Hello,

We sell connected home products through our web shop and electronics retailers. For next year we want a home companion robot with a touch screen for a head, together with its charging dock. Families and older people living alone will use it for video calls, reminders and company. We plan on 2,000 a year.

It rolls about indoors on hard floors, among dust and pet hair, at 0.3 m/s or more. It has to cross door sills 8 mm high, stop short of stairs at that speed, notice feet, and stand safely on a 10 degree slope whichever way it faces. Please keep it under 550 mm tall, under 320 mm wide with the screen facing forward, and under 6 kg without the dock, so that one person can carry it upstairs.

The screen is the 8-inch touch display we already buy: 185 x 115 x 3 mm, with a picture of 172 x 108 mm. It should turn at least 70 degrees to either side, in under two seconds, and lean back anywhere from 15 to 45 degrees, so that it can face someone seated or standing. It must do this while charging too. It must not drop when the power goes off, and a child pushing it must not break the mechanism.

We need four hours of use on a charge. The robot should find its dock by itself and be full again within five hours, from our standard 19 V, 2 A adapter with a 5.5 x 2.1 mm plug. Any bare contacts must be safe to touch. Owners should be able to change the battery with a screwdriver.

We assemble in house. Around us we have toolmakers and plastics, rubber and foam converters, foundries, forges, machine shops, sheet-metal and wire firms, printing bureaus, platers and electronics assemblers.

Regards,
Product management

## Design

The brief pulls two ways. A screen that people can see wants to be high up, while a light robot that crosses sills wants its mass low. I allow 5 kg for the robot, which is 49 N on the floor, and 0.5 kg for the dock. The hard cases are an 8 mm sill, a stair edge at 0.3 m/s, and a child's hand on the head.

**Keeping grip on a sill**

Two driven wheels steer by speed difference and let the robot turn on the spot. The question is what else it stands on. With the driven wheels fixed to the chassis and rollers in front and behind, the front rollers climb the sill first. My rollers stand 67 mm ahead of the base's centre and 69 mm behind it, and the axle is 3 mm behind it. With the front on an 8 mm sill, the body at the axle rises 8 x 66/136 = 3.9 mm. Fixed tyres would hang in the air.

So the body stands on three rigid rollers, and both wheel motors sit on one sprung steel cradle. It lets the tyres drop 6.1 mm and rise 5.3 mm. Each spring gives 3.85 N/mm x 4 mm = 15.4 N. They act at 20 mm from the pivot and the tyres at 40 mm, so the pair puts 15.4 N on the tyres. The weight of the cradle, motors and wheels brings that to about 19 N.

The pivot is 45 mm above the floor, so each newton of forward drive adds 45/40 = 1.1 N to the tyres' load. I estimate that even a 10 mm sill takes 15 N of pull. That is 15 x 0.035/2 = 0.26 N m a wheel, against 0.3 N m rated. The tyres then carry 19 + 17 = 36 N, so the friction needed is 0.42. Twenty cross grooves give each tyre edges that can catch on the sill.

The rollers are 38 mm omni wheels. A swivelling castor of that size with 15 mm trail sweeps a 68 mm circle. The rear roller has to enter a notch in the dock that narrows to 50 mm, so the castor loses.

The 70 mm tyres at 100 rpm give 0.37 m/s. Braking eases the tyres' load: at a friction of 0.5, F = 0.5(19 - 1.125F) = 6.1 N, or 1.2 m/s². From 0.3 m/s that takes 37 mm. Six floor sensors look outward from under the rim, and the two at the nose see the floor 57 mm ahead of the front rollers. A separate range sensor under the nose looks for feet. When the drives are cut, relays short the wheel motors.

**A spine inside a thin skin**

The torso could carry the head through its own shells. But each side has a 119 mm opening for a loudspeaker, in a torso about 170 mm high, and the shells part front from rear. I would be sending the neck's loads through seams. Instead a 3 mm steel chassis carries two 2 mm uprights and a shoulder plate, and the shells only cover them.

At 2,000 a year the steel is laser cut, bent and zinc plated, with the holes that matter drilled or reamed in jigs. The shells repay moulds: ABS with walls mostly 2 to 2.5 mm and about 1 degree of draft, and PC-ABS for the lower shell, which meets the floor's knocks. Screws sit in deep wells or on hidden faces.

**Turning the head while docked**

The wheels could turn the whole robot toward a speaker, but that would pull it off its contacts. The neck therefore pans by itself, 80 degrees each way. A 20-tooth brass pinion drives a 60-tooth acetal gear of module 0.8. I take the head as 0.9 kg; starting it and holding it on a slope takes under 0.2 N m, against 0.4 N m continuous. The driver's current limit caps the neck at 1.2 N m. That is 1.2/0.024 = 50 N on the teeth, or about 25 MPa over the 6 mm face. At 60 degrees a second, 70 degrees takes about 1.2 s.

The gear drives a hollow aluminium spindle in two 6805 bearings, 13 mm apart. A 14 N push at the top of the head, 225 mm above the upper bearing's seat, makes 3.2 N m, or about 240 N on each bearing. They are rated for a couple of kilonewtons at rest. The limited pan lets the harness twist, so I need no slip ring. Its plug measures 14 x 5.4 mm, 15.0 mm across the corners, and passes the 16 mm bore.

For the tilt, a spur gear motor would let the head fall without power unless I added a brake. A worm gear motor holds by itself. Even with all the head's mass at the face, 79 mm from the axis, it needs 0.9 x 9.81 x 0.079 = 0.7 N m. The worm motor and a 2:1 spur stage are rated at 1.0 N m.

But a worm can't be driven backward, so a push would go into its teeth. A friction clutch on the tilt shaft slips at 1.5 N m, which is about 14 N at the top edge of the face, 108 mm away. An angle sensor reads the head's side of the clutch, so a slip does not lose the position. The shaft runs in two F688 bearings in a steel yoke, whose plates stand on dowels so that the bearings line up.

**The face and its heat**

The display is bonded behind one 1 mm smoked acrylic lens, with clear adhesive over the whole picture, so that touch works without an air gap. Two cameras sit above it, with a presence sensor, a range sensor and a lamp below. A 1.5 mm aluminium frame carries the main board, spreads the computer's 4 W, and takes the steel bracket that hangs on the tilt shaft. The antennas go on the plastic back, 38 mm behind that metal.

Six microphones sit under the neck collar, away from the speakers in the torso's sides.

**Power and the dock**

The pack holds 11.1 V x 5.2 Ah = 58 Wh. At 13 W that is 4.4 hours. It stands low in the base behind a hatch with two screws. The charger gives it 1.5 A, so 5.2/1.5 = 3.5 hours.

The robot could climb onto a dock plate, but then docking would mean backing over a 10 mm step. The notch lets the rear roller stay on the floor while the plate slides under the body. Two leaf springs with crests 16.5 mm high meet pads at 14.5 mm, so each is pressed down by 2 mm. Infrared beams guide the robot in. The dock gives its contacts full power only once the robot stands on them.

**Building and opening it**

The chassis comes first, with uprights, cradle, wheels and boards. The lower shell goes on from below while its leads can still be reached. The pan joint and collar are built on the shoulder plate aside and screwed to the uprights; the yoke and tilt joint follow. The torso closes round it, and the finished head slides onto the tilt shaft from the front. The last plug is under the hood, so the head comes off without opening the body.

**Against the brief**

- Height: met, 477 mm at the worst lean. Width: met, 275 mm with the face ahead.
- Mass: 5 kg by estimate, against 6 kg; to be weighed.
- Speed: the motors give 0.37 m/s at the pack's nominal 11.1 V, and the controller holds the robot to 0.3 m/s because of stairs. What the motors give falls as the pack runs down, so 0.3 m/s near empty is to be tested. At 3 V a cell, 0.37 x 9/11.1 = 0.30 m/s leaves no margin for load, so the wheel motors need a faster winding.
- Sills of 8 mm: to be tested. Askew at 45 degrees I expect it to need a run-up, and it may nod when it crawls down.
- Stairs: 37 mm of braking plus 2 mm of sensor delay fits in 57 mm at 0.3 m/s; to be tested. From 0.37 m/s it would take about 58 mm, so the controller, which reads the wheels' encoders, never lets it go faster than 0.3 m/s.
- Feet: sensor fitted; to be tested.
- Slope of 10 degrees: missed. I estimate tipping at 14 degrees in the worst direction, but nose down the tyres hold only the 6.1 N worked out for braking, against 49 x sin 10° = 8.5 N. At a friction of 0.5 the robot slides from about 7 degrees. That is the price of a pivot that adds grip when driving forward. Before release, stiffer cradle springs must press the tyres down with at least 8.5/0.5 + 1.125 x 8.5 = 27 N instead of 19 N, and more if the robot weighs over 5 kg; this takes load off the rollers, so sills and tipping have to be worked out again. That sum has nothing to spare for a floor with less grip, so the hold on the slope is to be tested too. Shorted motors only slow a roll, so whether the gearboxes hold the robot there with the power off is to be tested. Each must hold 8.5 x 0.035/2 = 0.15 N m; failing that, the wheels need a brake that locks without power.
- Head: met, 80 degrees each way and 11 to 55 degrees of lean, docked or not. 70 degrees in two seconds: met. It stays up without power: met by the worm, and by the clutch, which holds 1.5 N m against the head's 0.7 N m.
- A child's push: missed. The clutch guards the gears, but a push can topple the robot before the clutch slips, and the fall may break the mechanism. The rollers' wider stance, described below, has to be worked out first and then tested.
- Four hours: 4.4 hours at 13 W from a new pack's full capacity. Ageing or a higher draw can use up that 10 percent, so it is to be tested. If it falls short, the pack needs 3 Ah cells of the same size instead of 2.6 Ah. Full in five hours: 3.5 hours by charge; the slow end of charging is to be tested.
- Finding the dock: to be tested. Plug: met, the dock has a 5.5 x 2.1 mm jack. Adapter: charging at 12.6 V x 1.5 A and running at 13 W take 32 W of its 38 W, before the converters' losses. The docked draw is to be measured; if it passes 2 A, the charging current must come down. Safe contacts: met, 19 V at most against the 60 V DC touch limit of IEC 62368-1, and switched. Battery change: met, two screws.
- Dust and hair: to be tested. The wheels run in open cut-outs in the floor, without wells or seals. Before release, the lower shell must get wells round the wheels that keep hair off the motors and boards; they are still to be drawn.

The tall head is the main trade-off. I estimate that about 3.4 N on its back lifts the rear roller, well before the clutch slips. The clutch protects the gears when the robot is held or wedged; it does not stop the robot from tipping. Before release, the front rollers must stand further forward and further apart, and the rear one further back, with a deeper notch in the dock and the floor sensors still looking 57 mm ahead. How far has to be worked out with the stiffer springs, which make the robot easier to tip, then tested with pushes at the head from every side; it will cost some size and mass. The model has none of these changes yet: it still has the softer cradle springs, and the rollers, dock notch and floor sensors as described above.

design.py (build123d, millimetres) builds the pieces and their assembly, and ends with product, the parts list, where each made piece names the folder of its shop programs. Its other words: bodies: what moves as one, the first standing still; joins: how the copies of a body hold; joints: a tree, each at 0 in the pose drawn; holds_by: the pair that keeps a setting, or hand, or load; lifted: off the floor for this move; stops: copies that meet at the end of a range; couples: gears, screws, belts and cables; rolls: how it runs on the floor; springs: their two ends; cables: drawn only; order: each copy with the way it comes from, and how far; show: about six seconds of the product at work; along: threaded on before the wire is fixed; beside: lies by the product; yearly: how many are made in a year; spec: the ratings, loads, sizes and flows of such a product; drives: what moves each axis. Part 1 of 4:

FILE: design.py
"""Home companion robot with a screen head, and its charging dock."""

import functools
import math

from build123d import *


# ---- All pieces
WALL = 2.5  # moulded shells
DRAFT = 1.0
SHUT_OFF = 3.2  # lean of an opening in which the halves of a mould meet
ROOT_R = WALL / 2  # inside corners between moulded walls
SEAM = 0.3  # gap between shells
SHEET, BEND_R = 2, 2  # steel frame
CLEAR_M3, CLEAR_M4, CLEAR_ST = 3.4, 4.3, 3.3  # clearance holes for M3, M4 and 2.9 tapping screws
CLINCH_D = 4.2  # hole for an M3 self-clinching nut or standoff
PILOT = {2.2: 1.7, 2.9: 2.3, 4.2: 3.45}  # cored holes for tapping screws
PCB = 1.6
TIGHT, SEAT_TIGHT = 0.06, 0.08  # interference on the diameter: of a cored hole whose piece is also trapped, and of a bored bearing seat

# ---- Base
BASE_A, BASE_B, BASE_N = 117, 101, 3.1  # half width, half length and fullness at the waist
FLOOR_Z, WAIST_Z = 15, 76
TUCK, FOOT_R = 8.5, 5  # how far the lower shell draws in, and its bottom edge
LIP = 3
BAND_TOP, WAVE = 115, 35  # top edge of the band at the sides, and its rise at the front
BAND_LEAN, WAVE_LEAN = 5.5, 4
LEDGE, DISH = 4, 0.7  # the deck's seat in the band, and how hollow the deck is
BUTTON_D, BUTTON_Z, BUTTON_Y, BUTTON_SLOPE = 18, 117, -97.8, 7.5
BUTTON_FLANGE = (21, 3.1, 4.6)  # diameter, and depth of its front and back
DECK_Z = 103  # underside of the deck's floor
PEDESTAL = (79.5, 50.5, 57.5, 2.7)  # half width, depth in front and behind, fullness
PEDESTAL_TOP = 117
DECK_POSTS = [(x, y) for x in (-64, 64) for y in (-8, 24)]
SHELL_POSTS = [(side * x, y) for x, y in ((62, -66), (28, 33), (88, 47)) for side in (-1, 1)]
TROUGH = (146, 17)  # in the floor, where the wheel motors drop
BAY_Y, BAY_L, BAY_W, BAY_TOP = -27, 116, 22.4, 90  # battery bay
HATCH_L, HATCH_W, HATCH_T, HATCH_SCREW = 140, 24, 2, 65
PACK = (112, 19, 68)  # six 18650 cells side by side
PACK_PLUG_X, PACK_SCREW, PACK_EARS = 44, 12, 96.5  # the battery's socket
FOAM = (70, 16, 8)  # squeezed to 5 on the battery and to 5.75 behind the display
PAD_X, PAD_Y, PAD, PAD_T = 55, 54, (35, 40), 0.5  # charging pads
# The cliff sensors look outward from under the rim: they see the floor 57 ahead of the front omni wheels, and outside the tyres' tracks
CLIFFS = {"nose left": 260, "nose right": 280, "front left": 222, "front right": 318, "rear left": 138, "rear right": 42}  # turn round the rim
CLIFF, CLIFF_AT, CLIFF_CANT, CLIFF_WINDOW = (12, 7, 9), (-8, 21.3), 62, 8.5  # body; its face, from the rim and the ground; from the plumb line
TOE, TOE_BACK = (9, 10, 5), 3  # a range sensor looks level from under the nose, for feet and other low things; its face, from the rim
ROCKER_Y, ROCKER_CUT = 31, (19.4, 13)
ROCKER_POCKET, ROCKER_SUNK = (23, 17), 3  # the main switch lies in a pocket of the floor, so that its rocker clears a sill
RECEIVER_X, RECEIVER_Y, RECEIVER_Z, RECEIVER_D = 16, 96.5, 60, 6  # dock receivers

# ---- Running gear
CHASSIS_Z, CHASSIS_T = 55, 3
CHASSIS_TOP = CHASSIS_Z + CHASSIS_T
WHEEL_D, WHEEL_W, WHEEL_X, HUB_D = 70, 20, 80, 60  # WHEEL_X: the inner face
AXLE_Y, AXLE_Z = 3, WHEEL_D / 2
ARCH_Y = AXLE_Y + WHEEL_D / 2  # the chassis's edge behind a tyre, clear of it at the top of the swing
MOTOR_X, MOTOR_SCREW, MOTOR_SEAT = 71, 8.5, 7.1  # face of a 25 mm gear motor, its two M3 holes, and the hole for its boss
COUPLING_X, COUPLING_HEX, COUPLING_L, SET_SCREW_AT = 76.5, 12, 18, 3.5  # 12 mm hexagon wheel coupling
HUB_WEB, HUB_SOCKET = COUPLING_X + COUPLING_L - WHEEL_X, 6  # where the hub's web begins, and how deep the coupling sits
TREADS, TREAD = 20, (2, 6)  # depth and width of the grooves across a tyre, which hook on the edge of a sill
# The body stands on three omni wheels: two toward the front corners, and one behind that enters the dock's notch.
# A sprung cradle presses the tyres down with 19 N, and lets them drop 6.1 and rise 5.3; at full drop the springs are nearly spent, so that they don't throw the body.
# Its pivot lies high: each newton of forward drive adds 1.1 N to the tyres' load, and braking eases it. A 10 mm sill takes 15 N, 0.26 N m a wheel, at a friction of 0.42
SWING_Y, SWING_Z, SWING = -37, 45, (-9, 7.5)  # the cradle's pivot, and its range
WEB_Y, WEB_FOOT, HORN_Y = 18, 28, -55  # the web meets the chassis at the top of the swing, the horns at the bottom
BUSH, BUSH_FLANGE, SLEEVE_L = (6, 8, 4), (12, 1), 5  # flanged plain bush, and the sleeve that turns in it
HANGER_X, HANGER_W = MOTOR_X + CHASSIS_T + BUSH_FLANGE[1] + 0.2, 16  # inner face of the chassis's tabs for the pivots
SPRING_X, SPRING_Y, SPRING_FINGER = MOTOR_X + CHASSIS_T / 2, -17, 7
SPRING_WIRE, SPRING_D, SPRING_COILS, SPRING_FREE = 1.2, 11, 5, 24  # 3.85 N/mm, 15.4 N as fitted
SPRING_FITTED = CHASSIS_Z - AXLE_Z
OMNIS = {"front left": (-42, -67, -1), "front right": (42, -67, 1), "rear": (0, 69, 1)}  # x, y, and the side of its bracket on which it runs
OMNI_D, OMNI_W, OMNI_ROLLERS, OMNI_ROLLER = 38, 19, 4, (9, 14)  # rollers in each of two rows; their diameter and length
OMNI_SLEEVE = (4.1, 6, 21)  # bore, diameter and length
OMNI_FOOT, OMNI_TIP, OMNI_SCREWS = (15, 24), 6, [(-9, -7), (-9, 7)]  # of a bracket; its screws, from the bend
PAD_LEAD, GROMMET_HOLE, GROMMET_BORE, GROMMET_LIP = (68, 41), 12, 8, (1.3, 1.2)  # for the lead of a charging pad; the bore passes its plug
BOARD_Y, BOARD_Z, BOARD, BOARD_HOLES = 65, 73, (120, 38), (56, 15)  # power board in front, motion board behind
MOTION_BOARD = (140, BOARD[1])  # longer by its two brake relays
KEY_BOARD_Y, KEY_BOARD_Z, KEY_BOARD, KEY_SCREW = -75, 111.4, (38, 14), 14.5
KEY_Y, KEY_STROKE = -80, 0.25  # front of the tact switch
KEY_PLUNGER, KEY_REACH, KEY_GRIP = 3.5, 5.75, 4  # plunger of a PTS645Vx83, and how much of it the button grips

# ---- Torso: the rows pull its outline as the poles of a Bezier curve do
TORSO_Y, TORSO_FOOT = 8, 113.6
TORSO = [  # height, half width, depth in front, depth behind, fullness in front, fullness behind
    (112, 80, 51, 58, 2.7, 2.7),
    (118, 109, 76, 86, 2.3, 2.9),
    (150, 113, 86, 102, 2.1, 3.2),
    (200, 125, 94, 105, 2.5, 3.4),
    (250, 120, 79, 99, 2.3, 3.4),
    (275, 65, 69, 66, 1.7, 2.4),
    (288, 35, 35, 35, 2, 2),
]
POD_X, POD_Z, POD_TILT, POD_TOE = 90, 215, 21, 9  # centre of a side disc; it leans in at the top and at the front
RING_R, DISC_R, DISC_RIM, DISC_CROWN = 59.5, 53.5, 6.5, 9
RING_RIM, RING_CREST = -1.5, 1.5  # the ring rises toward the disc
POD_DEPTH = 14  # from the ring's rim to the shoulder plate
POD_SCREWS = [(-30, 2), (30, 2), (0, -33)]
STUD_RING, STUD_D, SPEAKER_D, SPEAKER_SEAT = 40, 4, 40, -5.2
HOOK_X, HOOK_W, HOOK_T, BARB, HOOK_CATCH = 42.8, 10, 1.2, 0.8, -6  # two hooks under each disc
DISC_HEM = DISC_RIM - 3
PILL, PILL_Z, PILL_Y, PILL_SLOPE = (9, 24), 227.5, -80.1, 13
LIGHT_Y, LIGHT_BOARD, LIGHT_SCREW = -70, (40, 30), 12.5  # board behind the chest window
PANE_T = 1.1  # front of the chest window
# A range sensor lies flat behind that pane, and looks from 17 degrees down to 43 up. A black gasket parts its emitter from its receiver, and both from the lamp
OBSTACLE_Y, OBSTACLE, OBSTACLE_RISE = -4.5, (6, 9.6, 2.8), 1  # its pins on the board; its body, and how far that lies above them
OBSTACLE_EYE, OBSTACLE_EYES, GASKET_T, GASKET_GAP = 2.5, 4, 1, 0.7  # the gasket's holes, their pitch, its thickness and what it is squeezed to
COLLAR_R, COLLAR_Z, COLLAR_BORE, COLLAR_TOP = 49, 281.3, 29, 292
MIC_RING, MICS, MIC_HOLE = 43, 6, 1.5
MIC, MIC_BOOT, BOOT_SQUEEZE = (3.9, 4.9, 1.3), (7, 2.3), 0.3  # a microphone in its rubber boot; the port is 6 long and rings above 10 kHz
COLLAR_SCREW_RING = 39

# ---- Spine
SPINE_X, SPINE_FLANGE = 38, 14
SPINE_FOOT, SPINE_HEAD = (-10, 42), (-18, 34)
FOOT_SCREWS, HEAD_SCREWS = [(49, -5), (49, 35)], [(50, -12), (50, 28)]
TAB_X, TAB_W = 29, 16
FRONT_TAB_Y, FRONT_TABS, REAR_TAB_Y, REAR_TABS = -33, (145, 203), 52, (129, 183)
FRONT_PILOTS = (32.6, 37.3)  # cored down to the chest's wall
SHOULDER_Z = 223
SHOULDER_TOP = SHOULDER_Z + SHEET
WING_W, WING_L = 76, 56
SPEAKER_LEAD, SPOUT = -12, (8.5, 11.5)  # the bore of the spout passes the speaker's plug

# ---- Pan joint
PAN = -8
PAN_MODULE, PAN_TEETH, PAN_PINION = 0.8, 60, 20
PAN_CENTRES = PAN_MODULE * (PAN_TEETH + PAN_PINION) / 2
PAN_GEAR_Z, PAN_FACE, PAN_HUB, VANE_R = 229, 6, 9.7, 20  # the hub leaves 0.3 of end play for the circlip
PAN_GATE, VANE_H = (-12.5, -12.5), 3  # the gear's gate is on a pip under its web, as long as the vane
PAN_BEARINGS = (239, 252)  # 6805
SPINDLE_D, SPINDLE_BORE, SPINDLE_FLAT, SPINDLE_END = 25, 16, 11, 226
SPINDLE_FLANGE, SPINDLE_TOP = 50, 266
NECK_DECK_T, NECK_DECK_ROOF, NECK_POST, NECK_PEG = 3, 241, 31, 33
PEG_HOLE, PEG_SLOT = 4, 5.5  # one peg stands in a hole, the other in a slot that takes up the deck's shrinkage
PAN_RANGE, PAN_STOP, LUG_W, HOME_SCREW = 80, 83, 9, 9.5
GRIP_D, GRIP_T, GRIP_SLIT = 16.6, 3, 0.4
SPINDLE_LEADS = {"harness": (3.5, 2.5, -1), "tilt left": (1.2, -2.8, -3.6), "tilt right": (1.2, -2.8, 3.6), "angle": (1.6, -4.8, 0)}  # diameter, x, y
MIC_BOARD_Z, MIC_BOARD = 275, (33, 50)

# ---- Neck and tilt joint
TILT_Z, LEAN, LEAN_RANGE = 369, 51, (11, 55)  # the face leans back by LEAN
NECK_FOOT, NECK_R, BARREL_R, BARREL_HALF = 293, 31.5, 25, 29.5
TILT_MODULE, TILT_TEETH, TILT_PINION = 1, 36, 18
WORM_Z = TILT_Z - TILT_MODULE * (TILT_TEETH + TILT_PINION) / 2
WORM_SCREWS = [(y, z) for y in (-9, 9) for z in (8, -25)]
WORM_SEAT = 10.1  # for the gearbox's 10 mm boss: drilled in one jig with the bearing's seat, it sets the gears' centres
YOKE_RIGHT, YOKE_LEFT, YOKE_W = 8, -18, 32  # inner faces of the two plates; the left one stands 1 clear of the worm gearbox
YOKE_SCREWS = [(18.5, -10), (18.5, 10), (-11, -11.5), (-11, 11.5)]
YOKE_DOWELS, DOWEL, DOWEL_SUNK, DOWEL_SLIP = [(18.5, -4.5), (18.5, 4.5), (-10.5, -5), (-10.5, 5)], (3, 8), 5.5, 3.02  # they line up the two tilt bearings
DOWEL_SLOT = 3.6  # a plate's second dowel stands in a slot this long, and only clocks it
COVER_SCREWS = [(-11, 303), (11, 303)]
TIE = (-11.5, 362)
ANGLE_BODY, ANGLE_TAIL = (14, 7, 4), -10.5
REST, REST_Z = (5.5, 15, 2), TILT_Z - 0.8  # ledge behind the neck: the hood meets it at a lean of 57 degrees
SHAFT_D, TONGUE, TONGUE_L = 8, 5, 1.8  # each ear of the head is clamped on two whole shoulders of 5.9 mm2: 100 MPa at 1.2 kN
CLUTCH_SEAT, SHAFT_FLAT, SEAT_END = 10, 4.2, 26.7  # the clutch sits on a thicker step, so that its flat and its thread stay clear of those shoulders
TILT_BEARING, BEARING_FLANGE, BEARING_SEAT = (16, 5), 1.1, 15.99  # F688, in an M7 seat
CIRCLIP_ROOM = 0.15  # between the left bearing and the circlip's groove, for the scatter of plates and tie
TILT_GEAR_X, TILT_FACE, GEAR_WEB = 17, 7, 3  # TILT_GEAR_X: middle of the gears
LINING_T, CLUTCH_T, CLUTCH_D, LINING_BORE, DISC_SPRING_H = 0.8, 1.5, 26, 16, 1.18
SHAFT_COLLAR_X = TILT_GEAR_X - GEAR_WEB / 2 - LINING_T - CLUTCH_T
EAR_X = 31.5

# ---- Head: x across, y up the face, z out of it
FACE_A, FACE_B, FACE_N = 121.5, 81.3, 4.9
# Clear adhesive bonds the lens to the touch sensor over the whole screen, with no air between: a finger is felt as through 2.7 mm of glass
LENS_T, TAPE_T = 1, 0.25  # the cover lens; that adhesive, and the black tape round it
FACE_T = LENS_T + TAPE_T
RIM, CHEEK, BROW, HEAD_N = 2.2, 14, 4.5, 5.2  # white land round the face; swell at the sides and at the top
BEZEL_DEPTH, HEAD_DEPTH, BACK_ROUND, HEAD_LIP = 34, 52, 21, 2
SCREEN, SCREEN_Y = (172, 108), 4.5
DISPLAY, DISPLAY_ROOM = (185, 115, 3), 1
EYE_X, EYE_Y, EYE_D = 56, 71, 13
CHIN_X, CHIN_Y, PRESENCE_D, LAMP_D, SLOT = 52, -71, 15, 4.5, (30, 10.5)
MODULE_Z, MODULE_SCREW, RANGER_SCREW, LAMP_SEAT = -10, 10, 17, -4.5
PIVOT_Y, PIVOT_DEPTH = 9.5, 79
FRAME_Z, FRAME_T, FRAME, FRAME_Y = -10, 1.5, (212, 118), 2
DISPLAY_LEAD = (66, 20)
FRAME_SCREWS = [(x, y) for x in (-100, 100) for y in (-40, 44)]
EAR_W, EAR_SCREWS = 40, [(x, PIVOT_Y + y) for x in (-20, 20) for y in (-13, 13)]
MAIN_Y, MAIN_BOARD, MAIN_HOLES, MAIN_POST = -33, (150, 42), (71, 17), 8
COMPUTER_X, COMPUTER = -18, (55, 40, 4.7)  # under the main board
THERMAL_PAD = (30, 26, 2)  # leads the computer's 4 W into the aluminium frame, about 7 K/W in all
RIBBON_X, RIBBON_SOCKET = -60, (5.6, 15.1, 2)  # 24-way socket for the display's ribbon
ANTENNA, ANTENNA_AT = (40, 10, 0.3), (90, -12)  # one lies and one stands on the plastic back, 38 behind the frame
ANTENNA_SOCKETS, ANTENNA_PLUG = [(COMPUTER_X + side * 22, 14.5) for side in (-1, 1)], (3, 2.4)  # U.FL, on the main board
BACK_SCREWS, BACK_SEAT = [(x, y) for x in (-113, 113) for y in (-56, 56)], -24
HOOD_A, HOOD_B, HOOD_H, HOOD_SCREW = 66, 44, 43, 46
HOOD_GATE, GATE_POCKET = 3.6, (3.2, 0.6)  # the hood's gate, from its screw, and the pocket in the head's back that takes its vestige
HARNESS_WRAP, HEAD_SOCKET_Y = 19.2, PIVOT_Y + 18  # the harness round the tilt axis, and its socket under the hood
HEAD_SOCKET, HEAD_PLUG, HEAD_PLUG_IN = (16, 7.6, 10), (14, 5.4, 12), 6  # the plug passes the spindle's bore
HARNESS_SLOT = HEAD_PLUG[0] + 2  # width of the slot in the neck covers

# ---- Dock: x across, y from the front edge to the back
DOCK_AT, DOCK_TURN = (-211, -118), 17
DOCK_HALF, DOCK_D, DOCK_H, DOCK_R = 95, 147, 114, 29
DOCK_PLATE, DOCK_WALL_Y, DOCK_COVE, DOCK_LEAN = 10, 97, 14, 1.6
DOCK_SKIN, DOCK_FLOOR, DOCK_HEM = 2, 2.2, 0.6
DOCK_LIP = 1.2  # white edge round the front of the floor plate
NOTCH_MOUTH, NOTCH_BACK, NOTCH_DEPTH = 30, 25, 63
CONTACT_W, CONTACT_T, CONTACT_TOP, CONTACT_Y = 18, 0.5, 16.5, (21, 44)
CONTACT_SLOPES, CONTACT_R = (80, 60), 1.2  # behind and in front of the crest
CONTACT_ROOT_Z, CONTACT_SCREW, CONTACT_PRELOAD = 6.3, (5, 90), 4
CONTACT_ROOM = (15, 70)  # window in the tray, into which a contact dips
WINDOWS = [(37, 15, 78), (60, 22, 55)]  # width, height, height of the middle
DOCK_SCREWS = [(x, y) for x in (-80, 80) for y in (14, 72)]
DOCK_FEET = [(x, y) for x in (-80, 80) for y in (30, 122)]
BALLAST_SCREW, BEACON_BOARD, BEACON_HOLES, BEACON_Z, BEACON_POST = (30, 20), (80, 56), (36, 24), 64, 20
# Each homing beam reaches 2.5 degrees over the centre line: both are seen in a lane 40 wide at half a metre, and 12 wide at 200
BEAM_X, BEAM_Y, BAFFLE, BAFFLE_WALL, BAFFLE_BAR, BAFFLE_SCREW = 3.3, WINDOWS[1][2] - BEACON_Z, (30, 11, 19), 1.2, 5, 17
JACK_AT = (66, 24)

# ---- Sockets on the boards: ways, x, y, turn
POWER_SOCKETS = {"pad left": (2, -46, 14, 0), "switch": (8, -32, 14, 0), "link": (15, -4, 14, 0), "battery": (10, 25, 14, 0), "pad right": (2, 46, 14, 0),
                 "front left": (3, -44, -14, 0), "nose left": (3, -33, -14, 0), "toe": (3, -23.5, -14, 0), "key": (2, 20, -14, 0), "nose right": (3, 33, -14, 0), "front right": (3, 44, -14, 0)}
MOTION_SOCKETS = {"pan": (6, -39, -14, 0), "harness": (14, -21, -14, 0), "collar": (16, 8, -14, 0), "home": (3, 24.5, -14, 0), "angle": (3, 34, -14, 0), "tilt": (2, 42.5, -14, 0),  # in the deck's opening
                  "wheel left": (6, -66, 0, 90), "wheel right": (6, 66, 0, 90),
                  "rear left": (3, -46, 14, 0), "receiver left": (3, -35, 14, 0), "link": (15, -13, 14, 0), "receiver right": (3, 35, 14, 0), "rear right": (3, 46, 14, 0)}
MIC_SOCKETS = {"collar": (16, 0, 44.5, 0), "speaker left": (2, -42, 12, 90), "speaker right": (2, 42, 12, 90), "light": (5, 0, -45, 0)}
MAIN_SOCKETS = {"harness": (14, 28, 16, 0), "eye left": (4, 70, 0, 90), "eye right": (4, -57, 16, 0), "presence": (3, 56, -16, 0), "ranger": (4, 20, -16, 0), "lamp": (2, -60, -16.5, 0)}
BEACON_SOCKETS = {"contact left": (2, -24, -22, 0), "contact right": (2, 10, -22, 0), "supply": (2, 24, -22, 0)}
KEY_SOCKETS = {"key": (2, 7.5, 3, 0)}
LIGHT_SOCKETS = {"light": (5, 12.5, -9.5, 0)}
SOCKET_PITCH, SOCKET_W, PLUG_H = 2, 4.5, 8  # JST PH
TWO_ROWS, TWO_ROWS_W = (14, 16), 5  # sockets of these ways are JST PHD

UP, DOWN = (Align.CENTER, Align.CENTER, Align.MIN), (Align.CENTER, Align.CENTER, Align.MAX)
SIDES = (-1, 1)


def sin(degrees):
    return math.sin(math.radians(degrees))


def cos(degrees):
    return math.cos(math.radians(degrees))


def tan(degrees):
    return math.tan(math.radians(degrees))


def facing(origin, normal, x=None):
    """A place whose z points along normal."""
    return Location(Plane(origin=origin, z_dir=normal, x_dir=x))


def pod(side):
    """The place of a side disc: z points out of it, y up along it."""
    return facing((side * POD_X, TORSO_Y, POD_Z), (side * cos(POD_TILT) * cos(POD_TOE), -cos(POD_TILT) * sin(POD_TOE), sin(POD_TILT)), (sin(POD_TOE), side * cos(POD_TOE), 0))


WAIST = Location((0, TORSO_Y, 0))
NECK = WAIST * Location((0, 0, 0), (0, 0, PAN))
PIVOT = NECK * Location((0, 0, TILT_Z), (90 - LEAN, 0, 0))
HEAD = PIVOT * Location((0, -PIVOT_Y, PIVOT_DEPTH))
DOCK = Location((*DOCK_AT, 0), (0, 0, DOCK_TURN))
DOCK_FRONT = Location((0, DOCK_WALL_Y, DOCK_PLATE), (90 - DOCK_LEAN, 0, 0)) * Location((0, -DOCK_PLATE, 0))  # on the black face: y up, z out of it
DOCK_BACK = Location((0, DOCK_D - WALL, 0), (90 + DOCK_LEAN, 0, 0))  # on the inside of the back wall: y up, z into the dock


# ======== Forms that several pieces share


def oval(turn, n):
    """A point of the unit superellipse of fullness n."""
    r = (abs(cos(turn)) ** n + abs(sin(turn)) ** n) ** (-1 / n)
    return r * cos(turn), r * sin(turn)


def loop(point, count=48):
    """A closed curve through point(turn); it begins at the back."""
    return Wire(Edge.make_spline([point(90 + 360 * k / count) for k in range(count)], periodic=True, parameters=list(range(count + 1))))


def ring(a, b, n, z, y=0):
    return loop(lambda turn: (a * oval(turn, n)[0], y + b * oval(turn, n)[1], z))


def stack(first, *rest, closed=False):
    """A solid whose skin runs straight from curve to curve, and smoothly through each list of curves. Its ends are flat, or it closes on its first curve."""
    faces, last = [], first
    for step in (*rest, first) if closed else rest:
        curves = [last, *step] if isinstance(step, list) else [last, step]
        heights = [(curve @ t).Z for curve in curves for t in (0, 0.2, 0.5)]
        if max(heights) - min(heights) < 1e-6:
            inner, outer = sorted(curves, key=lambda curve: curve.length)
            faces.append(Face(outer, [inner]))
        else:
            faces += Shell.make_loft(curves).faces()
        last = curves[-1]
    return Solid(Shell(faces if closed else [*faces, Face(first), Face(last)])).fix()


def blend(rows, t):
    """The row at t, from 0 to 1, of the Bezier curve whose poles are rows."""
    while len(rows) > 1:
        rows = [[p + t * (q - p) for p, q in zip(a, b)] for a, b in zip(rows, rows[1:])]
    return rows[0]


def arch(a, b, n, z, way=1, start=0.0):
    """Half an outline, from x = a over y = way * b to x = -a, with draft at both ends; it begins at y = way * start."""
    first, lean = math.degrees(math.asin(start / b)), math.copysign(tan(1.5) * b, a)
    spots = [oval(first + (180 - 2 * first) * k / 20, n) for k in range(21)]
    points = [Vector((a - lean * v) * u, way * b * v, z) for u, v in spots]
    step = (points[1] - points[0]).length
    lead = (points[1] - points[0]).normalized() if start else Vector(-lean, way * b, 0).normalized()
    return Edge.make_spline(points, [lead * step, Vector(lead.X, -lead.Y, 0) * step], parameters=list(range(21)), scale=False)


def closed_by(*parts):
    """A wire of the given curves and the straight lines through the points between them."""
    edges, last = [], parts[0] @ 0
    for part in (*parts, parts[0] @ 0):
        here = part @ 0 if isinstance(part, Edge) else Vector(part)
        if (here - last).length > 1e-6:
            edges.append(Edge.make_line(last, here))
        edges += [part] * isinstance(part, Edge)
        last = part @ 1 if isinstance(part, Edge) else here
    return Wire(edges)


def wall_section(outer, inner, n, z, way, tongue):
    """A cut through a half shell, with the tongue or the rebate of its lap joint; outer and inner are half width and depth."""
    middle = (outer[0] + inner[0]) / 2
    if tongue:
        inside, joint = arch(-inner[0], inner[1], n, z, way), [(middle - 0.1, 0), (middle - 0.15, -2), (inner[0] + 0.05, -2)]
    else:
        inside = arch(-inner[0], inner[1], n, z, way, 2.2)
        joint = [(middle + 0.1, 0), (middle + 0.05, abs((inside @ 0).Y))]
    return closed_by(arch(*outer, n, z, way), *[(-x, way * y, z) for x, y in joint], inside, *[(x, way * y, z) for x, y in joint[::-1]])


def cone(d, start, end, draft=0.75):
    """A round post or core pin along z: d across at start, and wider by its draft toward end."""
    plane = Plane((0, 0, start), z_dir=(0, 0, end - start))
    return Solid.make_cone(d / 2, d / 2 + abs(end - start) * tan(draft), abs(end - start), plane)


def pilot(screw, mouth, floor):
    """The cored hole for a tapping screw."""
    return cone(PILOT[screw], mouth, floor, -0.55)


def tapered(size, start, end, draft=DRAFT, radius=0):
    """A block along z: of that size at start, and larger by its draft toward end."""
    more = abs(end - start) * tan(draft)
    with BuildPart() as block:
        for z, grow in ((start, 0), (end, more)):
            with BuildSketch(Plane.XY.offset(z)):
                length, width = (s + 2 * grow for s in size)
                RectangleRounded(length, width, radius + grow) if radius else Rectangle(length, width)
        loft(ruled=True)
    return block.part


def edges_at(shape, z):
    """Its edges that lie level at that height."""
    return [edge for edge in shape.edges() if all(abs((edge @ t).Z - z) < 1e-4 for t in (0, 0.3, 1))]


def turned(*profile, rounds=()):
    """A body of revolution about z; profile: (radius, height); rounds: (index of a corner, its radius)."""
    with BuildPart() as body:
        with BuildSketch(Plane.XZ) as half:
            with BuildLine():
                Polyline(*profile, close=True)
            make_face()
            for k, radius in rounds:
                fillet(half.vertices().sort_by_distance((*profile[k], 0))[0], radius)
        revolve(axis=Axis.Z)
    return body.part


def shaped(*corners):
    """A flat outline through (x, y) and (x, y, radius of that corner)."""
    with BuildSketch() as flat:
        with BuildLine():
            Polyline(*[c[:2] for c in corners], close=True)
        make_face()
        for x, y, *radius in corners:
            if radius:
                fillet(flat.vertices().sort_by_distance((x, y, 0))[0], radius[0])
    face = flat.face()
    return face if face.normal_at().Z > 0 else -face


def both_sides(*corners):
    """The corners of an outline's right half, and their mirror images."""
    return [*corners, *[(-c[0], *c[1:]) for c in corners[::-1]]]


def flange(at, turn, width, angle, outline, thick=SHEET, radius=BEND_R):
    """A bend and the flange beyond it. The bend begins at the sheet's edge, at (x, y), and runs out toward turn; a positive angle folds up. outline: x across, y from the bend on."""
    root = Plane(origin=(*at, 0), x_dir=(sin(turn), -cos(turn), 0), z_dir=(0, 0, 1))
    hinge = Axis(root.from_local_coords((0, 0, thick + radius if angle > 0 else -radius)), root.x_dir * math.copysign(1, angle))
    edge = Face(Wire.make_polygon([root.from_local_coords((x, 0, z)) for x, z in ((-width / 2, 0), (width / 2, 0), (width / 2, thick), (-width / 2, thick))]))
    leg = Solid.extrude(Location(root) * outline, (0, 0, thick)).rotate(hinge, abs(angle))
    return [Solid.revolve(edge, abs(angle), hinge), leg]


def bore(d, at, along=(0, 0, 1), length=8):
    """A round hole through a sheet; at: a point of its axis, in the sheet."""
    return facing(at, along) * Pos(0, 0, -length / 2) * Solid.make_cylinder(d / 2, length)


def tongue_of(width, length, radius=3):
    """The outline of a plain flange."""
    return shaped((-width / 2, 0), (width / 2, 0), (width / 2, length, radius), (-width / 2, length, radius))


def gear_outline(module, teeth):
    """20 degree involute teeth with 0.16 modules of backlash in the pair; one tooth points along x."""
    pitch = module * teeth / 2
    base, root, tip = pitch * cos(20), pitch - 1.25 * module, pitch + module
    involute = lambda r: math.degrees(math.sqrt(r * r - base * base) / base - math.acos(base / r))
    half = lambda r: math.degrees((math.pi / 2 - 0.08) / teeth) + involute(pitch) - involute(max(r, base))
    at = lambda r, turn: Vector(r * cos(turn), r * sin(turn))
    radii, edges = [root + (tip - root) * k / 5 for k in range(6)], []
    for turn in (360 * k / teeth for k in range(teeth)):
        edges += [Edge.make_spline([at(r, turn - half(r)) for r in radii]),
                  Edge.make_three_point_arc(at(tip, turn - half(tip)), at(tip, turn), at(tip, turn + half(tip))),
                  Edge.make_spline([at(r, turn + half(r)) for r in radii[::-1]]),
                  Edge.make_three_point_arc(at(root, turn + half(root)), at(root, turn + 180 / teeth), at(root, turn + 360 / teeth - half(root)))]
    return Face(Wire(edges))


def d_shape(d, flat):
    """A circle with one flat, at x = flat."""
    with BuildSketch() as shape:
        Circle(d / 2)
        with Locations((flat + d / 2, 0)):
            Rectangle(d, d, mode=Mode.SUBTRACT)
    return shape.face()


def corners(half):
    return [(x * half[0], y * half[1]) for x in SIDES for y in SIDES]


# ======== Base shells


def base_ring(inset, z):
    return ring(BASE_A - inset, BASE_B - inset, BASE_N, z)


def bowl(depth):
    """Curves of the lower shell from its floor up to the waist, depth under the skin: the floor's edge, the bottom round and the side."""
    foot = [base_ring(TUCK + FOOT_R - (FOOT_R - depth) * sin(t), FLOOR_Z + FOOT_R - (FOOT_R - depth) * cos(t)) for t in (0, 20, 40, 60, 78)]
    low, start = FLOOR_Z + FOOT_R - (FOOT_R - depth) * cos(78), TUCK + FOOT_R - (FOOT_R - depth) * sin(78) - depth
    side = [base_ring(depth + start * (0.25 * s + 0.75 * s * s), WAIST_Z - s * (WAIST_Z - low)) for s in (0.75, 0.5, 0.25, 0)]
    return foot[0], foot[1:], side


def bay(grow, start):
    """The battery bay, larger by grow all round."""
    with BuildPart() as room:
        with Locations((0, BAY_Y)):
            add(tapered((BAY_L + 2 * grow, BAY_W + 2 * grow), start, BAY_TOP + grow, -0.75, 3 + grow))
        fillet(edges_at(room, BAY_TOP + grow), ROOT_R + grow)
    return room.part


def shell_post(grow, start):
    """The well for a chassis screw, larger by grow all round."""
    return cone(7.4 + 2 * grow, CHASSIS_Z - WALL + grow * WALL / 2, start)


def trough(depth, top):
    """The trough for the wheel motors, filled up to top, depth under its inside."""
    return Pos(0, AXLE_Y) * tapered([size + 2 * depth * tan(22.5) for size in TROUGH], FLOOR_Z - depth, top, 45)


def rocker_pocket(grow, start):
    """The pocket for the main switch, larger by grow all round."""
    return Pos(0, ROCKER_Y) * tapered([size + 2 * grow for size in ROCKER_POCKET], FLOOR_Z + ROCKER_SUNK + grow, start, radius=ROOT_R + grow)


def under_rim(turn):
    """A place on the ground under the lower shell's rim: y points outward."""
    (u, v), a, b = oval(turn, BASE_N), BASE_A - TUCK, BASE_B - TUCK
    out = math.atan2(v * abs(v) ** (BASE_N - 2) / b, u * abs(u) ** (BASE_N - 2) / a)
    return Location((a * u, b * v, 0), (0, 0, math.degrees(out) - 90))


CLIFF_SIGHT = Location((0, *CLIFF_AT), (CLIFF_CANT - 180, 0, 0))  # from a place under the rim: z runs along the sensor's beam


def cliff_holder():
    """Two ribs, each with a V in which one end of the sensor lies."""
    with BuildPart() as holder:
        with Locations(*[(side * CLIFF[0] / 2, CLIFF_AT[0] - 2.8) for side in SIDES]):
            add(tapered((2.6, 10.4), FLOOR_Z + WALL - 0.5, CLIFF_AT[1] + 3, -0.6))
        with Locations(CLIFF_SIGHT * Pos(0, CLIFF[1] / 2)):
            Box(CLIFF[0] + 0.2, 20, 20, align=(Align.CENTER, Align.MAX, Align.MAX), mode=Mode.SUBTRACT)
    return holder.part


def cliff_windows():
    """Notches in the bottom round, whose roofs slope with the beams."""
    back, (low, high) = CLIFF_AT[0] - 2, (FLOOR_Z + 4.5, FLOOR_Z + 7)
    with BuildPart() as window:
        with BuildSketch(Plane.YZ):
            add(shaped((back - (high - FLOOR_Z + 1) * tan(SHUT_OFF), FLOOR_Z - 1), (back, high), (0.5 - (high - low) * tan(CLIFF_CANT), high), (0.5, low), (3, low), (3, FLOOR_Z - 1)))
        extrude(amount=CLIFF_WINDOW, both=True)
        add(tapered((CLIFF_WINDOW, 40), high + 1, FLOOR_Z - 2, SHUT_OFF), mode=Mode.INTERSECT)
    return [under_rim(turn) * window.part for turn in CLIFFS.values()]


NOSE = under_rim(270) * Pos(0, -TOE_BACK, FLOOR_Z + WALL)  # the face of the toe sensor: y points ahead


def toe_window():
    """A notch in the bottom round, in which the sensor hangs by its ears."""
    return NOSE * tapered((TOE[0] + 0.4, 2 * TOE[1] + 0.4), TOE[2] / 2 + 0.3, -TOE[2], SHUT_OFF)


def omni_openings():
    """Room in the floor for each omni wheel, and for its axle and the tip of its bracket."""
    rooms = [tapered(size, FLOOR_Z - 1, FLOOR_Z + 4.5, radius=radius) for size, radius in (((OMNI_W + 3, OMNI_D + 1.6), 6), ((OMNI_SLEEVE[2] + 2 * CHASSIS_T + 2, 2 * OMNI_TIP + 4), 2))]
    return [Pos(x, y) * room for x, y, side in OMNIS.values() for room in rooms]


def receiver_holes():
    return [facing((side * RECEIVER_X, RECEIVER_Y - 4, RECEIVER_Z), (0, 1, 0)) * Solid.make_cylinder(RECEIVER_D / 2, 60) for side in SIDES]


def socket_screws():
    return [(PACK_PLUG_X + side * PACK_SCREW, BAY_Y) for side in SIDES]


def make_lower_shell():
    floor, foot, side = bowl(0)
    inner_floor, inner_foot, inner_side = bowl(WALL)
    middle, top = FLOOR_Z + WALL / 2, FLOOR_Z + WALL
    with BuildPart() as tower:  # the battery's bay, on the seat of its hatch
        with Locations((0, BAY_Y)):
            add(tapered((HATCH_L + 4.6, HATCH_W + 6), top + HATCH_T - 0.5, middle, radius=5))
        add(bay(2, middle))
        fillet(tower.edges(Select.NEW).group_by(Axis.Z)[-1], ROOT_R)
    with BuildPart() as shell:
        add(stack(floor, foot, side, base_ring(1.4, WAIST_Z), base_ring(1.45, WAIST_Z + LIP), base_ring(WALL - 0.05, WAIST_Z + LIP), inner_side[-1],
                  [*inner_side[-2::-1], inner_foot[-1]], [*inner_foot[-2::-1], inner_floor]))
        add(tower.part)
        with Locations(*[(side * HATCH_SCREW, BAY_Y) for side in SIDES]):
            add(cone(6, FLOOR_Z + 13, top))
        with Locations(*SHELL_POSTS):
            add(shell_post(2, middle))
        with Locations(*[under_rim(turn) for turn in CLIFFS.values()]):
            add(cliff_holder())
        add(trough(WALL, middle))
        add(trough(0, top + 0.5), mode=Mode.SUBTRACT)
        add(rocker_pocket(WALL, middle))
        add(rocker_pocket(0, FLOOR_Z - 1), mode=Mode.SUBTRACT)
        with Locations(*socket_screws()):
            add(cone(5, PACK_EARS, BAY_TOP + 1))
            add(pilot(2.2, PACK_EARS, BAY_TOP + 1.2), mode=Mode.SUBTRACT)
        add(bay(0, FLOOR_Z - 1), mode=Mode.SUBTRACT)
        with Locations((0, BAY_Y)):
            add(tapered((HATCH_L + 0.4, HATCH_W + 0.4), FLOOR_Z + HATCH_T, FLOOR_Z - 1, radius=3.2), mode=Mode.SUBTRACT)
        with Locations(*[(side * HATCH_SCREW, BAY_Y) for side in SIDES]):
            add(pilot(2.9, FLOOR_Z, FLOOR_Z + 14), mode=Mode.SUBTRACT)
        with Locations(*SHELL_POSTS):
            add(shell_post(0, FLOOR_Z - 1), mode=Mode.SUBTRACT)
            Cylinder(CLEAR_M3 / 2, 2 * WAIST_Z, mode=Mode.SUBTRACT)
        with Locations((PACK_PLUG_X, BAY_Y, BAY_TOP)):
            Box(16.3, 8.3, 8, mode=Mode.SUBTRACT)
        with BuildSketch(Plane.XY.offset(FLOOR_Z - 1)):
            with Locations(*[(side * (WHEEL_X + WHEEL_W / 2), AXLE_Y - 1) for side in SIDES]):  # the wheels swing forward as they drop
                RectangleRounded(WHEEL_W + 4, WHEEL_D + 2, 3)
            with Locations((0, ROCKER_Y)):
                Rectangle(*ROCKER_CUT)
            with Locations(*[(side * PAD_X, PAD_Y - PAD[1] / 2 - 1.25) for side in SIDES]):  # for the pads' solder tabs
                Rectangle(7, 2.5)
        extrude(amount=12, mode=Mode.SUBTRACT)
        add([*omni_openings(), *cliff_windows(), toe_window(), *receiver_holes()], mode=Mode.SUBTRACT)
    return shell.part


def band_point(turn, rise, inset=0.0, drop=0.0):
    """A point of the band: rise runs from 0 at the waist to 1 at the wavy top edge."""
    u, v = oval(turn, BASE_N)
    wave = cos(90 * abs(u) ** 1.5) ** 2 * (v < 0)
    lean, foot = 0.25 * rise + 0.75 * rise * rise, WAIST_Z + SEAM * (rise < 0.01)
    z = foot + rise * (BAND_TOP + WAVE * wave - WAIST_Z)
    return Vector(u * (BASE_A - BAND_LEAN * lean - inset), v * (BASE_B - (BAND_LEAN + WAVE_LEAN * wave - 1) * lean - inset), z - drop)


def band_ring(rise, inset=0.0, drop=0.0):
    return loop(lambda turn: band_point(turn, rise, inset, drop))


def button_hole():
    return facing((0, BUTTON_Y + 7, BUTTON_Z), (0, -1, 0)) * Solid.make_cylinder(BUTTON_D / 2 + SEAM, 60)


def make_base_band():
    seat = WALL + SEAM
    with BuildPart() as band:
        add(stack(band_ring(0), [band_ring(s) for s in (0.25, 0.5, 0.75)] + [band_ring(1, -0.1, 0.8)], [band_ring(1, 0.2, 0.25), band_ring(1, 0.8)], band_ring(1, WALL - 0.2),
                  band_ring(1, WALL, seat), band_ring(1, WALL + LEDGE, seat), band_ring(1, WALL + LEDGE, seat + 2), band_ring(1, WALL - 0.8, seat + 2.4),
                  [band_ring(s, WALL) for s in (0.65, 0.45, 0.25)] + [base_ring(WALL + 0.15, WAIST_Z + LIP)], base_ring(1.3, WAIST_Z + LIP), base_ring(1.25, WAIST_Z + SEAM), closed=True))
        add(button_hole(), mode=Mode.SUBTRACT)
    return band.part


def pedestal_point(turn, grow, z):
    a, front, rear, n = PEDESTAL
    u, v = oval(turn, n)
    return Vector(u * (a + grow), TORSO_Y + v * ((front if v < 0 else rear) + grow), z)


def pedestal_ring(grow, z):
    return loop(lambda turn: pedestal_point(turn, grow, z))


def pedestal_root(grow, way):
    """Curves of the 1 mm round at the pedestal's foot, from its wall down to the floor; way: 1 outside, -1 inside."""
    return [pedestal_ring(grow + way * (1 - cos(turn)), DECK_Z + WALL + 1 - sin(turn)) for turn in (6, 34, 62, 90)]


def dish(depth):
    """Curves of the deck's hollow from its flat rim down to the pedestal, depth under the skin."""
    def point(turn, s):
        rim, foot = band_point(turn, 1, WALL + LEDGE + 2 - 0.4 * depth, SEAM), pedestal_point(turn, 1, DECK_Z + WALL)
        fall, rate = s + DISH * s * (1 - s), 1 + DISH * (1 - 2 * s)
        slope = rate * (rim.Z - foot.Z) / math.hypot(rim.X - foot.X, rim.Y - foot.Y) * 0.7 * sin(180 * s)
        return Vector(rim.X + s * (foot.X - rim.X), rim.Y + s * (foot.Y - rim.Y), rim.Z + fall * (foot.Z - rim.Z) - depth * math.hypot(1, slope))
    return [loop(lambda turn: point(turn, k / 6)) for k in range(7)]


def under_deck(depth, reach=0.0):
    """All that lies below a surface inside the deck's wall."""
    hollow = dish(depth)
    edge = loop(lambda turn: band_point(turn, 1, WALL + SEAM - reach, SEAM + depth))
    return stack(base_ring(-reach, DECK_Z - 20), edge, hollow[0], hollow[1:])


def make_base_deck():
    top, under, inside, outside = dish(0), dish(WALL), pedestal_root(-2, -1), pedestal_root(0, 1)
    with BuildPart() as bosses:  # for the key board
        with Locations(*[(side * KEY_SCREW, KEY_BOARD_Y) for side in SIDES]):
            add(cone(5, KEY_BOARD_Z + PCB, BAND_TOP + WAVE))
        add(under_deck(WALL / 2), mode=Mode.INTERSECT)
    with BuildPart() as deck:
        add(stack(inside[-1], inside[-2::-1], pedestal_ring(-1.75, PEDESTAL_TOP), pedestal_ring(-0.25, PEDESTAL_TOP), outside[0], outside[1:], top[-2::-1],
                  band_ring(1, WALL + SEAM + 0.1, SEAM), band_ring(1, WALL + SEAM, SEAM + WALL), under[0], under[1:]))
        add(bosses.part)
        with Locations(*[(side * KEY_SCREW, KEY_BOARD_Y) for side in SIDES]):
            add(pilot(2.2, KEY_BOARD_Z, KEY_BOARD_Z + 15), mode=Mode.SUBTRACT)
        with BuildSketch(Plane.XY.offset(DECK_Z - 1)):  # the spine passes here, and fingers reach the motion board's front sockets
            wide, narrow = SPINE_X + SHEET + BEND_R + SPINE_FLANGE + 1.5, SPINE_X + SHEET + 2
            add(shaped(*both_sides((narrow, FRONT_TAB_Y - 1.5, 3), (narrow, SPINE_HEAD[0] - 1.5, 2), (wide, SPINE_HEAD[0] - 1.5, 3), (wide, SPINE_FOOT[1] + 1.5, 3),
                                   (narrow + 7, SPINE_FOOT[1] + 1.5, 2), (narrow + 7, REAR_TAB_Y + 1.5, 3))))
            with Locations(*DECK_POSTS):
                Circle(CLEAR_M3 / 2)
        extrude(amount=WALL + 2, mode=Mode.SUBTRACT)
    return deck.part


def button_face(depth=0.0):
    return Plane.XY.rotated((-BUTTON_SLOPE, 0, 0)).offset(-depth)


def make_button():
    """z points out of the base, y up."""
    reach, (rim, front, back) = KEY_Y - KEY_REACH + KEY_GRIP - BUTTON_Y, BUTTON_FLANGE
    with BuildPart() as hollow:
        add(cone(BUTTON_D - 3, -7, 3, -DRAFT))
        split(bisect_by=button_face(1.8), keep=Keep.BOTTOM)
    with BuildPart() as brim:  # keeps it behind the band
        add(cone(rim, -7, 3, -DRAFT))
        split(bisect_by=button_face(front), keep=Keep.BOTTOM)
    with BuildPart() as button:
        add(cone(BUTTON_D, -7, 3, -DRAFT))
        split(bisect_by=button_face(), keep=Keep.BOTTOM)
        fillet(button.faces().filter_by(GeomType.PLANE).sort_by(Axis.Z)[-1].edges(), 0.5)
        add(brim.part)
        split(bisect_by=button_face(back))
        add(hollow.part, mode=Mode.SUBTRACT)
        add(cone(5.6, -reach, -1))
        add(cone(KEY_PLUNGER - TIGHT, -reach, KEY_GRIP - reach, -0.1), mode=Mode.SUBTRACT)  # grips the switch's plunger
        add(cone(2.8, -reach, -2.4, -0.5), mode=Mode.SUBTRACT)
    return button.part


def make_battery_hatch():
    with BuildPart() as hatch:
        add(tapered((HATCH_L, HATCH_W), 0, HATCH_T, -DRAFT, 3))
        with Locations(*[(side * HATCH_SCREW, 0) for side in SIDES]):
            Cylinder(CLEAR_ST / 2, 10, mode=Mode.SUBTRACT)
        with GridLocations(4, 0, 5, 1):  # grip
            Box(1.5, 14, 1, mode=Mode.SUBTRACT)
    return hatch.part


# ======== Torso, about the pan axis


def torso_rows(way, depth):
    """Height, half width, depth and fullness of the front (way -1) or rear half, depth under the skin."""
    rows, out = [(z, a, *((f, nf) if way < 0 else (r, nr))) for z, a, f, r, nf, nr in TORSO], []
    for t in (k / 20 for k in range(21)):
        (z, a, b, n), ahead = blend(rows, t), blend(rows, t + 0.001)
        out.append((z, *(size - depth * math.hypot(1, (later - size) / (ahead[0] - z)) for size, later in zip((a, b), ahead[1:3])), n))
    return out


@functools.cache
def torso_core(way):
    """A half of the torso up into its wall."""
    return Solid.make_loft([closed_by(arch(a, b, n, z, way)) for z, a, b, n in torso_rows(way, WALL / 3)])


def torso_openings(reach=33):
    """Room for the side rings (out to reach), the collar and the pedestal."""
    pods = [WAIST.inverse() * pod(side) * Pos(0, 0, -12) * Rot(0, 0, 80) * Solid.make_cylinder(RING_R, 12 + reach) for side in SIDES]
    neck = Pos(0, 0, COLLAR_Z - 10) * Solid.make_cylinder(COLLAR_R, 18)
    foot = WAIST.inverse() * Solid.extrude(Face(pedestal_ring(2, DECK_Z)), (0, 0, PEDESTAL_TOP + 3 - DECK_Z))
    return [*pods, neck, foot]


def torso_half(way):
    cuts = [wall_section(outer[1:3], inner[1:3], outer[3], outer[0], way, way < 0) for outer, inner in zip(torso_rows(way, 0), torso_rows(way, WALL))]
    with BuildPart() as half:
        add(Solid.make_loft(cuts))
        add(torso_openings(), mode=Mode.SUBTRACT)
        split(bisect_by=Plane.XY.offset(TORSO_FOOT))
    return half.part


def front_places():
    """Ends of the bosses that meet the spine; z points at the wall."""
    return [facing((side * TAB_X, FRONT_TAB_Y - TORSO_Y, z), (0, -1, 0)) for side in SIDES for z in FRONT_TABS]


def rear_places():
    return [facing((side * TAB_X, REAR_TAB_Y - TORSO_Y, z), (0, 1, 0)) for side in SIDES for z in REAR_TABS]


LIGHT = facing((0, LIGHT_Y, PILL_Z), (0, -1, 0), (1, 0, 0))  # front of the chest board: y up, z forward
PANE = Plane.XY.offset(LIGHT_Y - PILL_Y).rotated((-PILL_SLOPE, 0, 0))  # from there, the window's outer face
OBSTACLE_FACE = Location(PANE) * Pos(0, OBSTACLE_Y + OBSTACLE_RISE, -PANE_T - GASKET_GAP)

def pill(grow, start, end, draft=-DRAFT):
    """The chest window's outline, larger by grow all round."""
    return tapered((PILL[0] + 2 * grow, PILL[1] + 2 * grow), start, end, draft, PILL[0] / 2 + grow - 0.01)


def make_torso_front():
    with BuildPart() as bosses:
        with Locations(*front_places()):
            add(cone(7.4, 0, 50, 0.55))
        with Locations(LIGHT):
            add(pill(1.6, 1.2, 20, DRAFT))
            with Locations((-LIGHT_SCREW, 0), (LIGHT_SCREW, 0)):
                add(cone(5, 0, 20))
        add(torso_core(-1), mode=Mode.INTERSECT)
    with BuildPart() as front:
        add(torso_half(-1))
        add(bosses.part)
        add([place * pilot(4.2, 0, depth) for place, depth in zip(front_places(), 2 * FRONT_PILOTS)], mode=Mode.SUBTRACT)
        with Locations(LIGHT):
            add(pill(0.3, 0, 20), mode=Mode.SUBTRACT)
            with Locations((-LIGHT_SCREW, 0), (LIGHT_SCREW, 0)):
                add(pilot(2.2, -1, 7), mode=Mode.SUBTRACT)
    return front.part


def well(grow=0.0, floor=2.0, length=60, d=7):
    """A screw well that stands on z = 0, larger by grow all round."""
    return cone(d + 2 * grow, floor, length)


def make_torso_rear():
    with BuildPart() as wells:
        with Locations(*rear_places()):
            add(well(1.6, 0))
        add(torso_core(1), mode=Mode.INTERSECT)
    with BuildPart() as rear:
        add(torso_half(1))
        add(wells.part)
        with Locations(*rear_places()):
            add(well(), mode=Mode.SUBTRACT)
            Cylinder(CLEAR_M3 / 2, 6, mode=Mode.SUBTRACT)
    return rear.part


def make_chest_window():
    """It stands on the chest board. Its pane is polished on both sides, and tinted with a grey dye that lets infrared through unscattered."""
    with BuildPart() as hollow:
        add(pill(-1.1, -1, 20))
        split(bisect_by=PANE.offset(-PANE_T), keep=Keep.BOTTOM)
    with BuildPart() as window:
        add(pill(0.2, 0, 20))
        split(bisect_by=PANE, keep=Keep.BOTTOM)
        add(pill(1.6, 0, 1.2))
        add(hollow.part, mode=Mode.SUBTRACT)
    return window.part


def obstacle_eyes():
    return [(0, side * OBSTACLE_EYES / 2) for side in SIDES]


def make_sensor_gasket():
    """Black foam, stuck on the obstacle sensor"""
    with BuildPart() as gasket:
        with BuildSketch():
            RectangleRounded(*OBSTACLE[:2], 1.5)
            with Locations(*obstacle_eyes()):
                Circle(OBSTACLE_EYE / 2, mode=Mode.SUBTRACT)
        extrude(amount=GASKET_T)
    return gasket.part


def stud_places():
    return [(STUD_RING * cos(turn), STUD_RING * sin(turn)) for turn in (90, 210, 330)]


def make_side_ring():
    r, cup, deep, floor = RING_R - SEAM, SPEAKER_D / 2 + 0.1, -POD_DEPTH, SPEAKER_SEAT + 1.2
    with BuildPart() as dish_:
        add(turned((0, deep + 2), (cup - 2, deep + 2), (cup - 1.8, SPEAKER_SEAT), (cup, SPEAKER_SEAT), (cup + 0.05, floor), (r - 13, floor), (r - 11, RING_CREST), (r - 8.5, RING_CREST),
                   (r - 0.1, RING_RIM), (r, RING_RIM - 5), (r - 2, RING_RIM - 5), (r - 2.2, RING_RIM - 1.4), (r - 8.6, RING_CREST - 2.1), (r - 9.6, RING_CREST - 2.1), (r - 11.6, floor - 2),
                   (cup + 2, floor - 2), (cup + 1.9, SPEAKER_SEAT - 2), (cup + 0.2, SPEAKER_SEAT - 2), (cup, deep), (0, deep),
                   rounds=[*[(k, 1) for k in (1, 5, 8, 11, 13, 15, 17)], (14, 3), (18, 3)]))
        with Locations(*[(*at, deep) for at in POD_SCREWS]):
            add(well(1.6, 0, POD_DEPTH + floor - 1))
            add(well(0, 2, POD_DEPTH), mode=Mode.SUBTRACT)
            Cylinder(CLEAR_M3 / 2, 6, mode=Mode.SUBTRACT)
        with Locations(*stud_places()):
            add(cone(STUD_D + 3, RING_CREST, floor - 1))
            add(cone(STUD_D + 0.3, RING_CREST, floor, -0.5), mode=Mode.SUBTRACT)
        with Locations(*[(side * (HOOK_X - 1.2), 0, HOOK_CATCH) for side in SIDES]):  # slots for the disc's hooks
            Box(2.8, HOOK_W + 1, 6, mode=Mode.SUBTRACT)
        with Locations((0, SPEAKER_LEAD, deep)):  # a spout guards the leads from the plate's edge
            add(cone(SPOUT[1], -SHEET - 0.5, 1))
            add(cone(SPOUT[0], 3, -SHEET - 1), mode=Mode.SUBTRACT)
    return dish_.part


def dome(r, depth=0.0):
    """A point of the side disc's section, depth under the skin."""
    sphere = (DISC_R**2 + DISC_CROWN**2) / (2 * DISC_CROWN)
    return r, DISC_RIM - depth + DISC_CROWN - sphere + math.sqrt(sphere**2 - r * r)


def disc_hook():
    """Its catch slopes at 45 degrees: the pair holds about 25 N, and the disc can be prised off to reach the ring's screws."""
    top, tip, inner, barb = dome(HOOK_X, 1.1)[1], HOOK_CATCH - 3, HOOK_X - HOOK_T, HOOK_X + BARB
    with BuildPart() as hook:
        with BuildSketch(Plane.XZ):
            add(shaped((inner - 0.1, top), (inner + 0.1, tip), (HOOK_X - 0.3, tip), (barb, HOOK_CATCH - 0.9), (barb, HOOK_CATCH + 0.2 - BARB), (HOOK_X, HOOK_CATCH + 0.2), (HOOK_X, DISC_HEM),
                       (barb + 0.05, DISC_HEM), (barb + 0.12, top)))
        extrude(amount=HOOK_W, both=True)
        add(tapered((2 * DISC_R, HOOK_W), tip - 1, top + 1, 0.6), mode=Mode.INTERSECT)
    return hook.part


def make_side_disc():
    skin, hem, tip = 2.2, DISC_HEM, RING_CREST - 5
    with BuildPart() as disc:
        with BuildSketch(Plane.XZ) as half:
            with BuildLine():
                ThreePointArc(*[dome(r) for r in (0, 30, DISC_R)])
                Polyline(dome(DISC_R), (DISC_R + 0.05, hem), (DISC_R - 1.8, hem), dome(DISC_R - 1.9, skin))
                ThreePointArc(*[dome(r, skin) for r in (DISC_R - 1.9, 30, 0)])
                Line(dome(0, skin), dome(0))
            make_face()
            fillet(half.vertices().sort_by_distance((DISC_R, DISC_RIM, 0))[0], 2)
        revolve(axis=Axis.Z)
        with Locations(*stud_places()):  # hollow studs that locate it on the ring
            top, r = dome(STUD_RING, skin / 2)[1], STUD_D / 2
            add(turned((0, tip), (r - 0.3, tip), (r, RING_CREST - 2.9), (r, RING_CREST), (r + 0.6, RING_CREST), (r + 0.75, top), (0, top)))
            add(cone(1.9, tip, top - 1.5, -0.55), mode=Mode.SUBTRACT)
        with PolarLocations(0, 2):
            add(disc_hook())
    return disc.part


def collar_screws():
    return [(COLLAR_SCREW_RING * cos(turn), COLLAR_SCREW_RING * sin(turn)) for turn in (90, 210, 330)]


def mic_places():
    return [(MIC_RING * cos(360 * k / MICS), MIC_RING * sin(360 * k / MICS)) for k in range(MICS)]


def flare(depth, bore, hem, skirt):
    """The collar's hollow flare, filled down to hem, depth under the skin."""
    r = COLLAR_R - SEAM - skirt
    with BuildPart() as body:
        with BuildSketch(Plane.XZ):
            with BuildLine():
                top = COLLAR_TOP - depth
                ThreePointArc((r, COLLAR_Z - 0.6 * depth), (40 - 0.5 * depth, COLLAR_Z + 4.4 - 0.85 * depth), (NECK_R + 0.5 - 0.3 * depth, top))
                Polyline((NECK_R + 0.5 - 0.3 * depth, top), (bore, top), (bore, hem), (r + 0.02 * (COLLAR_Z - hem), hem), (r, COLLAR_Z - 0.6 * depth))
            make_face()
        revolve(axis=Axis.Z)
    return body.part


def make_neck_collar():
    board = MIC_BOARD_Z + PCB
    with BuildPart() as posts:
        with Locations(*mic_places()):  # sound tubes, which press on the microphones' boots
            add(cone(4.6, board + MIC_BOOT[1] - BOOT_SQUEEZE, COLLAR_TOP))
        with Locations(*collar_screws()):
            add(cone(5, board, COLLAR_TOP))
        add(flare(1, COLLAR_BORE - 2, board - 1, 0.5), mode=Mode.INTERSECT)
    with BuildPart() as collar:
        add(flare(0, COLLAR_BORE, COLLAR_Z - 4, 0))
        add(flare(2, COLLAR_BORE - 1, board, 2), mode=Mode.SUBTRACT)
        add(posts.part)
        with Locations(*mic_places()):
            add(cone(MIC_HOLE, COLLAR_TOP, board, 0.55), mode=Mode.SUBTRACT)
        with Locations(*collar_screws()):
            add(pilot(2.2, board, COLLAR_Z + 1.5), mode=Mode.SUBTRACT)
    return collar.part


# ======== Neck covers: y runs along the tilt axis


def neck_rows(depth):
    """Height, half depth, half width and fullness of the neck, from its round foot up to the barrel."""
    rows = []
    for k in range(11):
        z = NECK_FOOT - 1 + (TILT_Z - NECK_FOOT + 1) * k / 10
        s = sin(90 * min(k / 7, 1)) ** 2
        rows.append((z, NECK_R + s * (BARREL_R - NECK_R) - depth, NECK_R + s * (BARREL_HALF - NECK_R) - depth, 2 + 2 * s))
    return rows


def with_barrel(cuts):
    """A loft through cuts, and the last of them turned over about the tilt axis."""
    end = Face(cuts[-1]).split(Plane.YZ)
    return Solid.make_loft(cuts).fuse(Solid.revolve(end, 180, Axis((0, 0, TILT_Z), (0, -1, 0))))


@functools.cache
def neck_core(way):
    return with_barrel([closed_by(arch(a, b, n, z, way)) for z, a, b, n in neck_rows(WALL / 3)])


def cover_places(way):
    """Feet of the screw wells, on the yoke's plates."""
    plate = YOKE_RIGHT + SHEET if way > 0 else YOKE_LEFT - SHEET
    return [facing((x, plate, z), (0, way, 0)) for x, z in COVER_SCREWS]


def harness_slot(way):
    """Where the harness leaves the barrel, under the hood; its plug swings in it."""
    with BuildPart() as slot:
        for y, grow in ((-4, 0.4), (HARNESS_SLOT / 2, 0)):
            with BuildSketch(Plane.XZ.offset(-way * y)):
                add(shaped((0, TILT_Z + 8 - grow), (34, TILT_Z + 14 - grow), (34, TILT_Z + 34), (-30 - grow, TILT_Z + 34), (-6 - grow, TILT_Z + 9)))
        loft(ruled=True)
    return slot.part


def neck_cover(way):
    cuts = [wall_section(outer[1:3], inner[1:3], outer[3], outer[0], way, way < 0) for outer, inner in zip(neck_rows(0), neck_rows(WALL))]
    with BuildPart() as wells:
        with Locations(*cover_places(way)):
            add(well(1.5, 0, 30))
        add(neck_core(way), mode=Mode.INTERSECT)
    with BuildPart() as cover:
        add(with_barrel(cuts))
        add(wells.part)
        with Locations(facing((1 - BARREL_R - REST[0] / 2, 0, REST_Z - REST[2] / 2), (0, way, 0), (1, 0, 0))):
            add(tapered((REST[0], REST[2]), 0, REST[1], -0.55))
        with Locations(*cover_places(way)):
            add(well(0, 2, 30), mode=Mode.SUBTRACT)
            Cylinder(CLEAR_M3 / 2, 6, mode=Mode.SUBTRACT)
        with Locations(facing((0, way * BARREL_HALF, TILT_Z), (0, 1, 0))):
            Cylinder(SHAFT_D / 2 + 1, 10, mode=Mode.SUBTRACT)
        add(harness_slot(way), mode=Mode.SUBTRACT)
        split(bisect_by=Plane.XY.offset(NECK_FOOT).rotated((way * DRAFT, 0, 0)))
    return cover.part


def make_neck_cover_left():
    return neck_cover(-1)
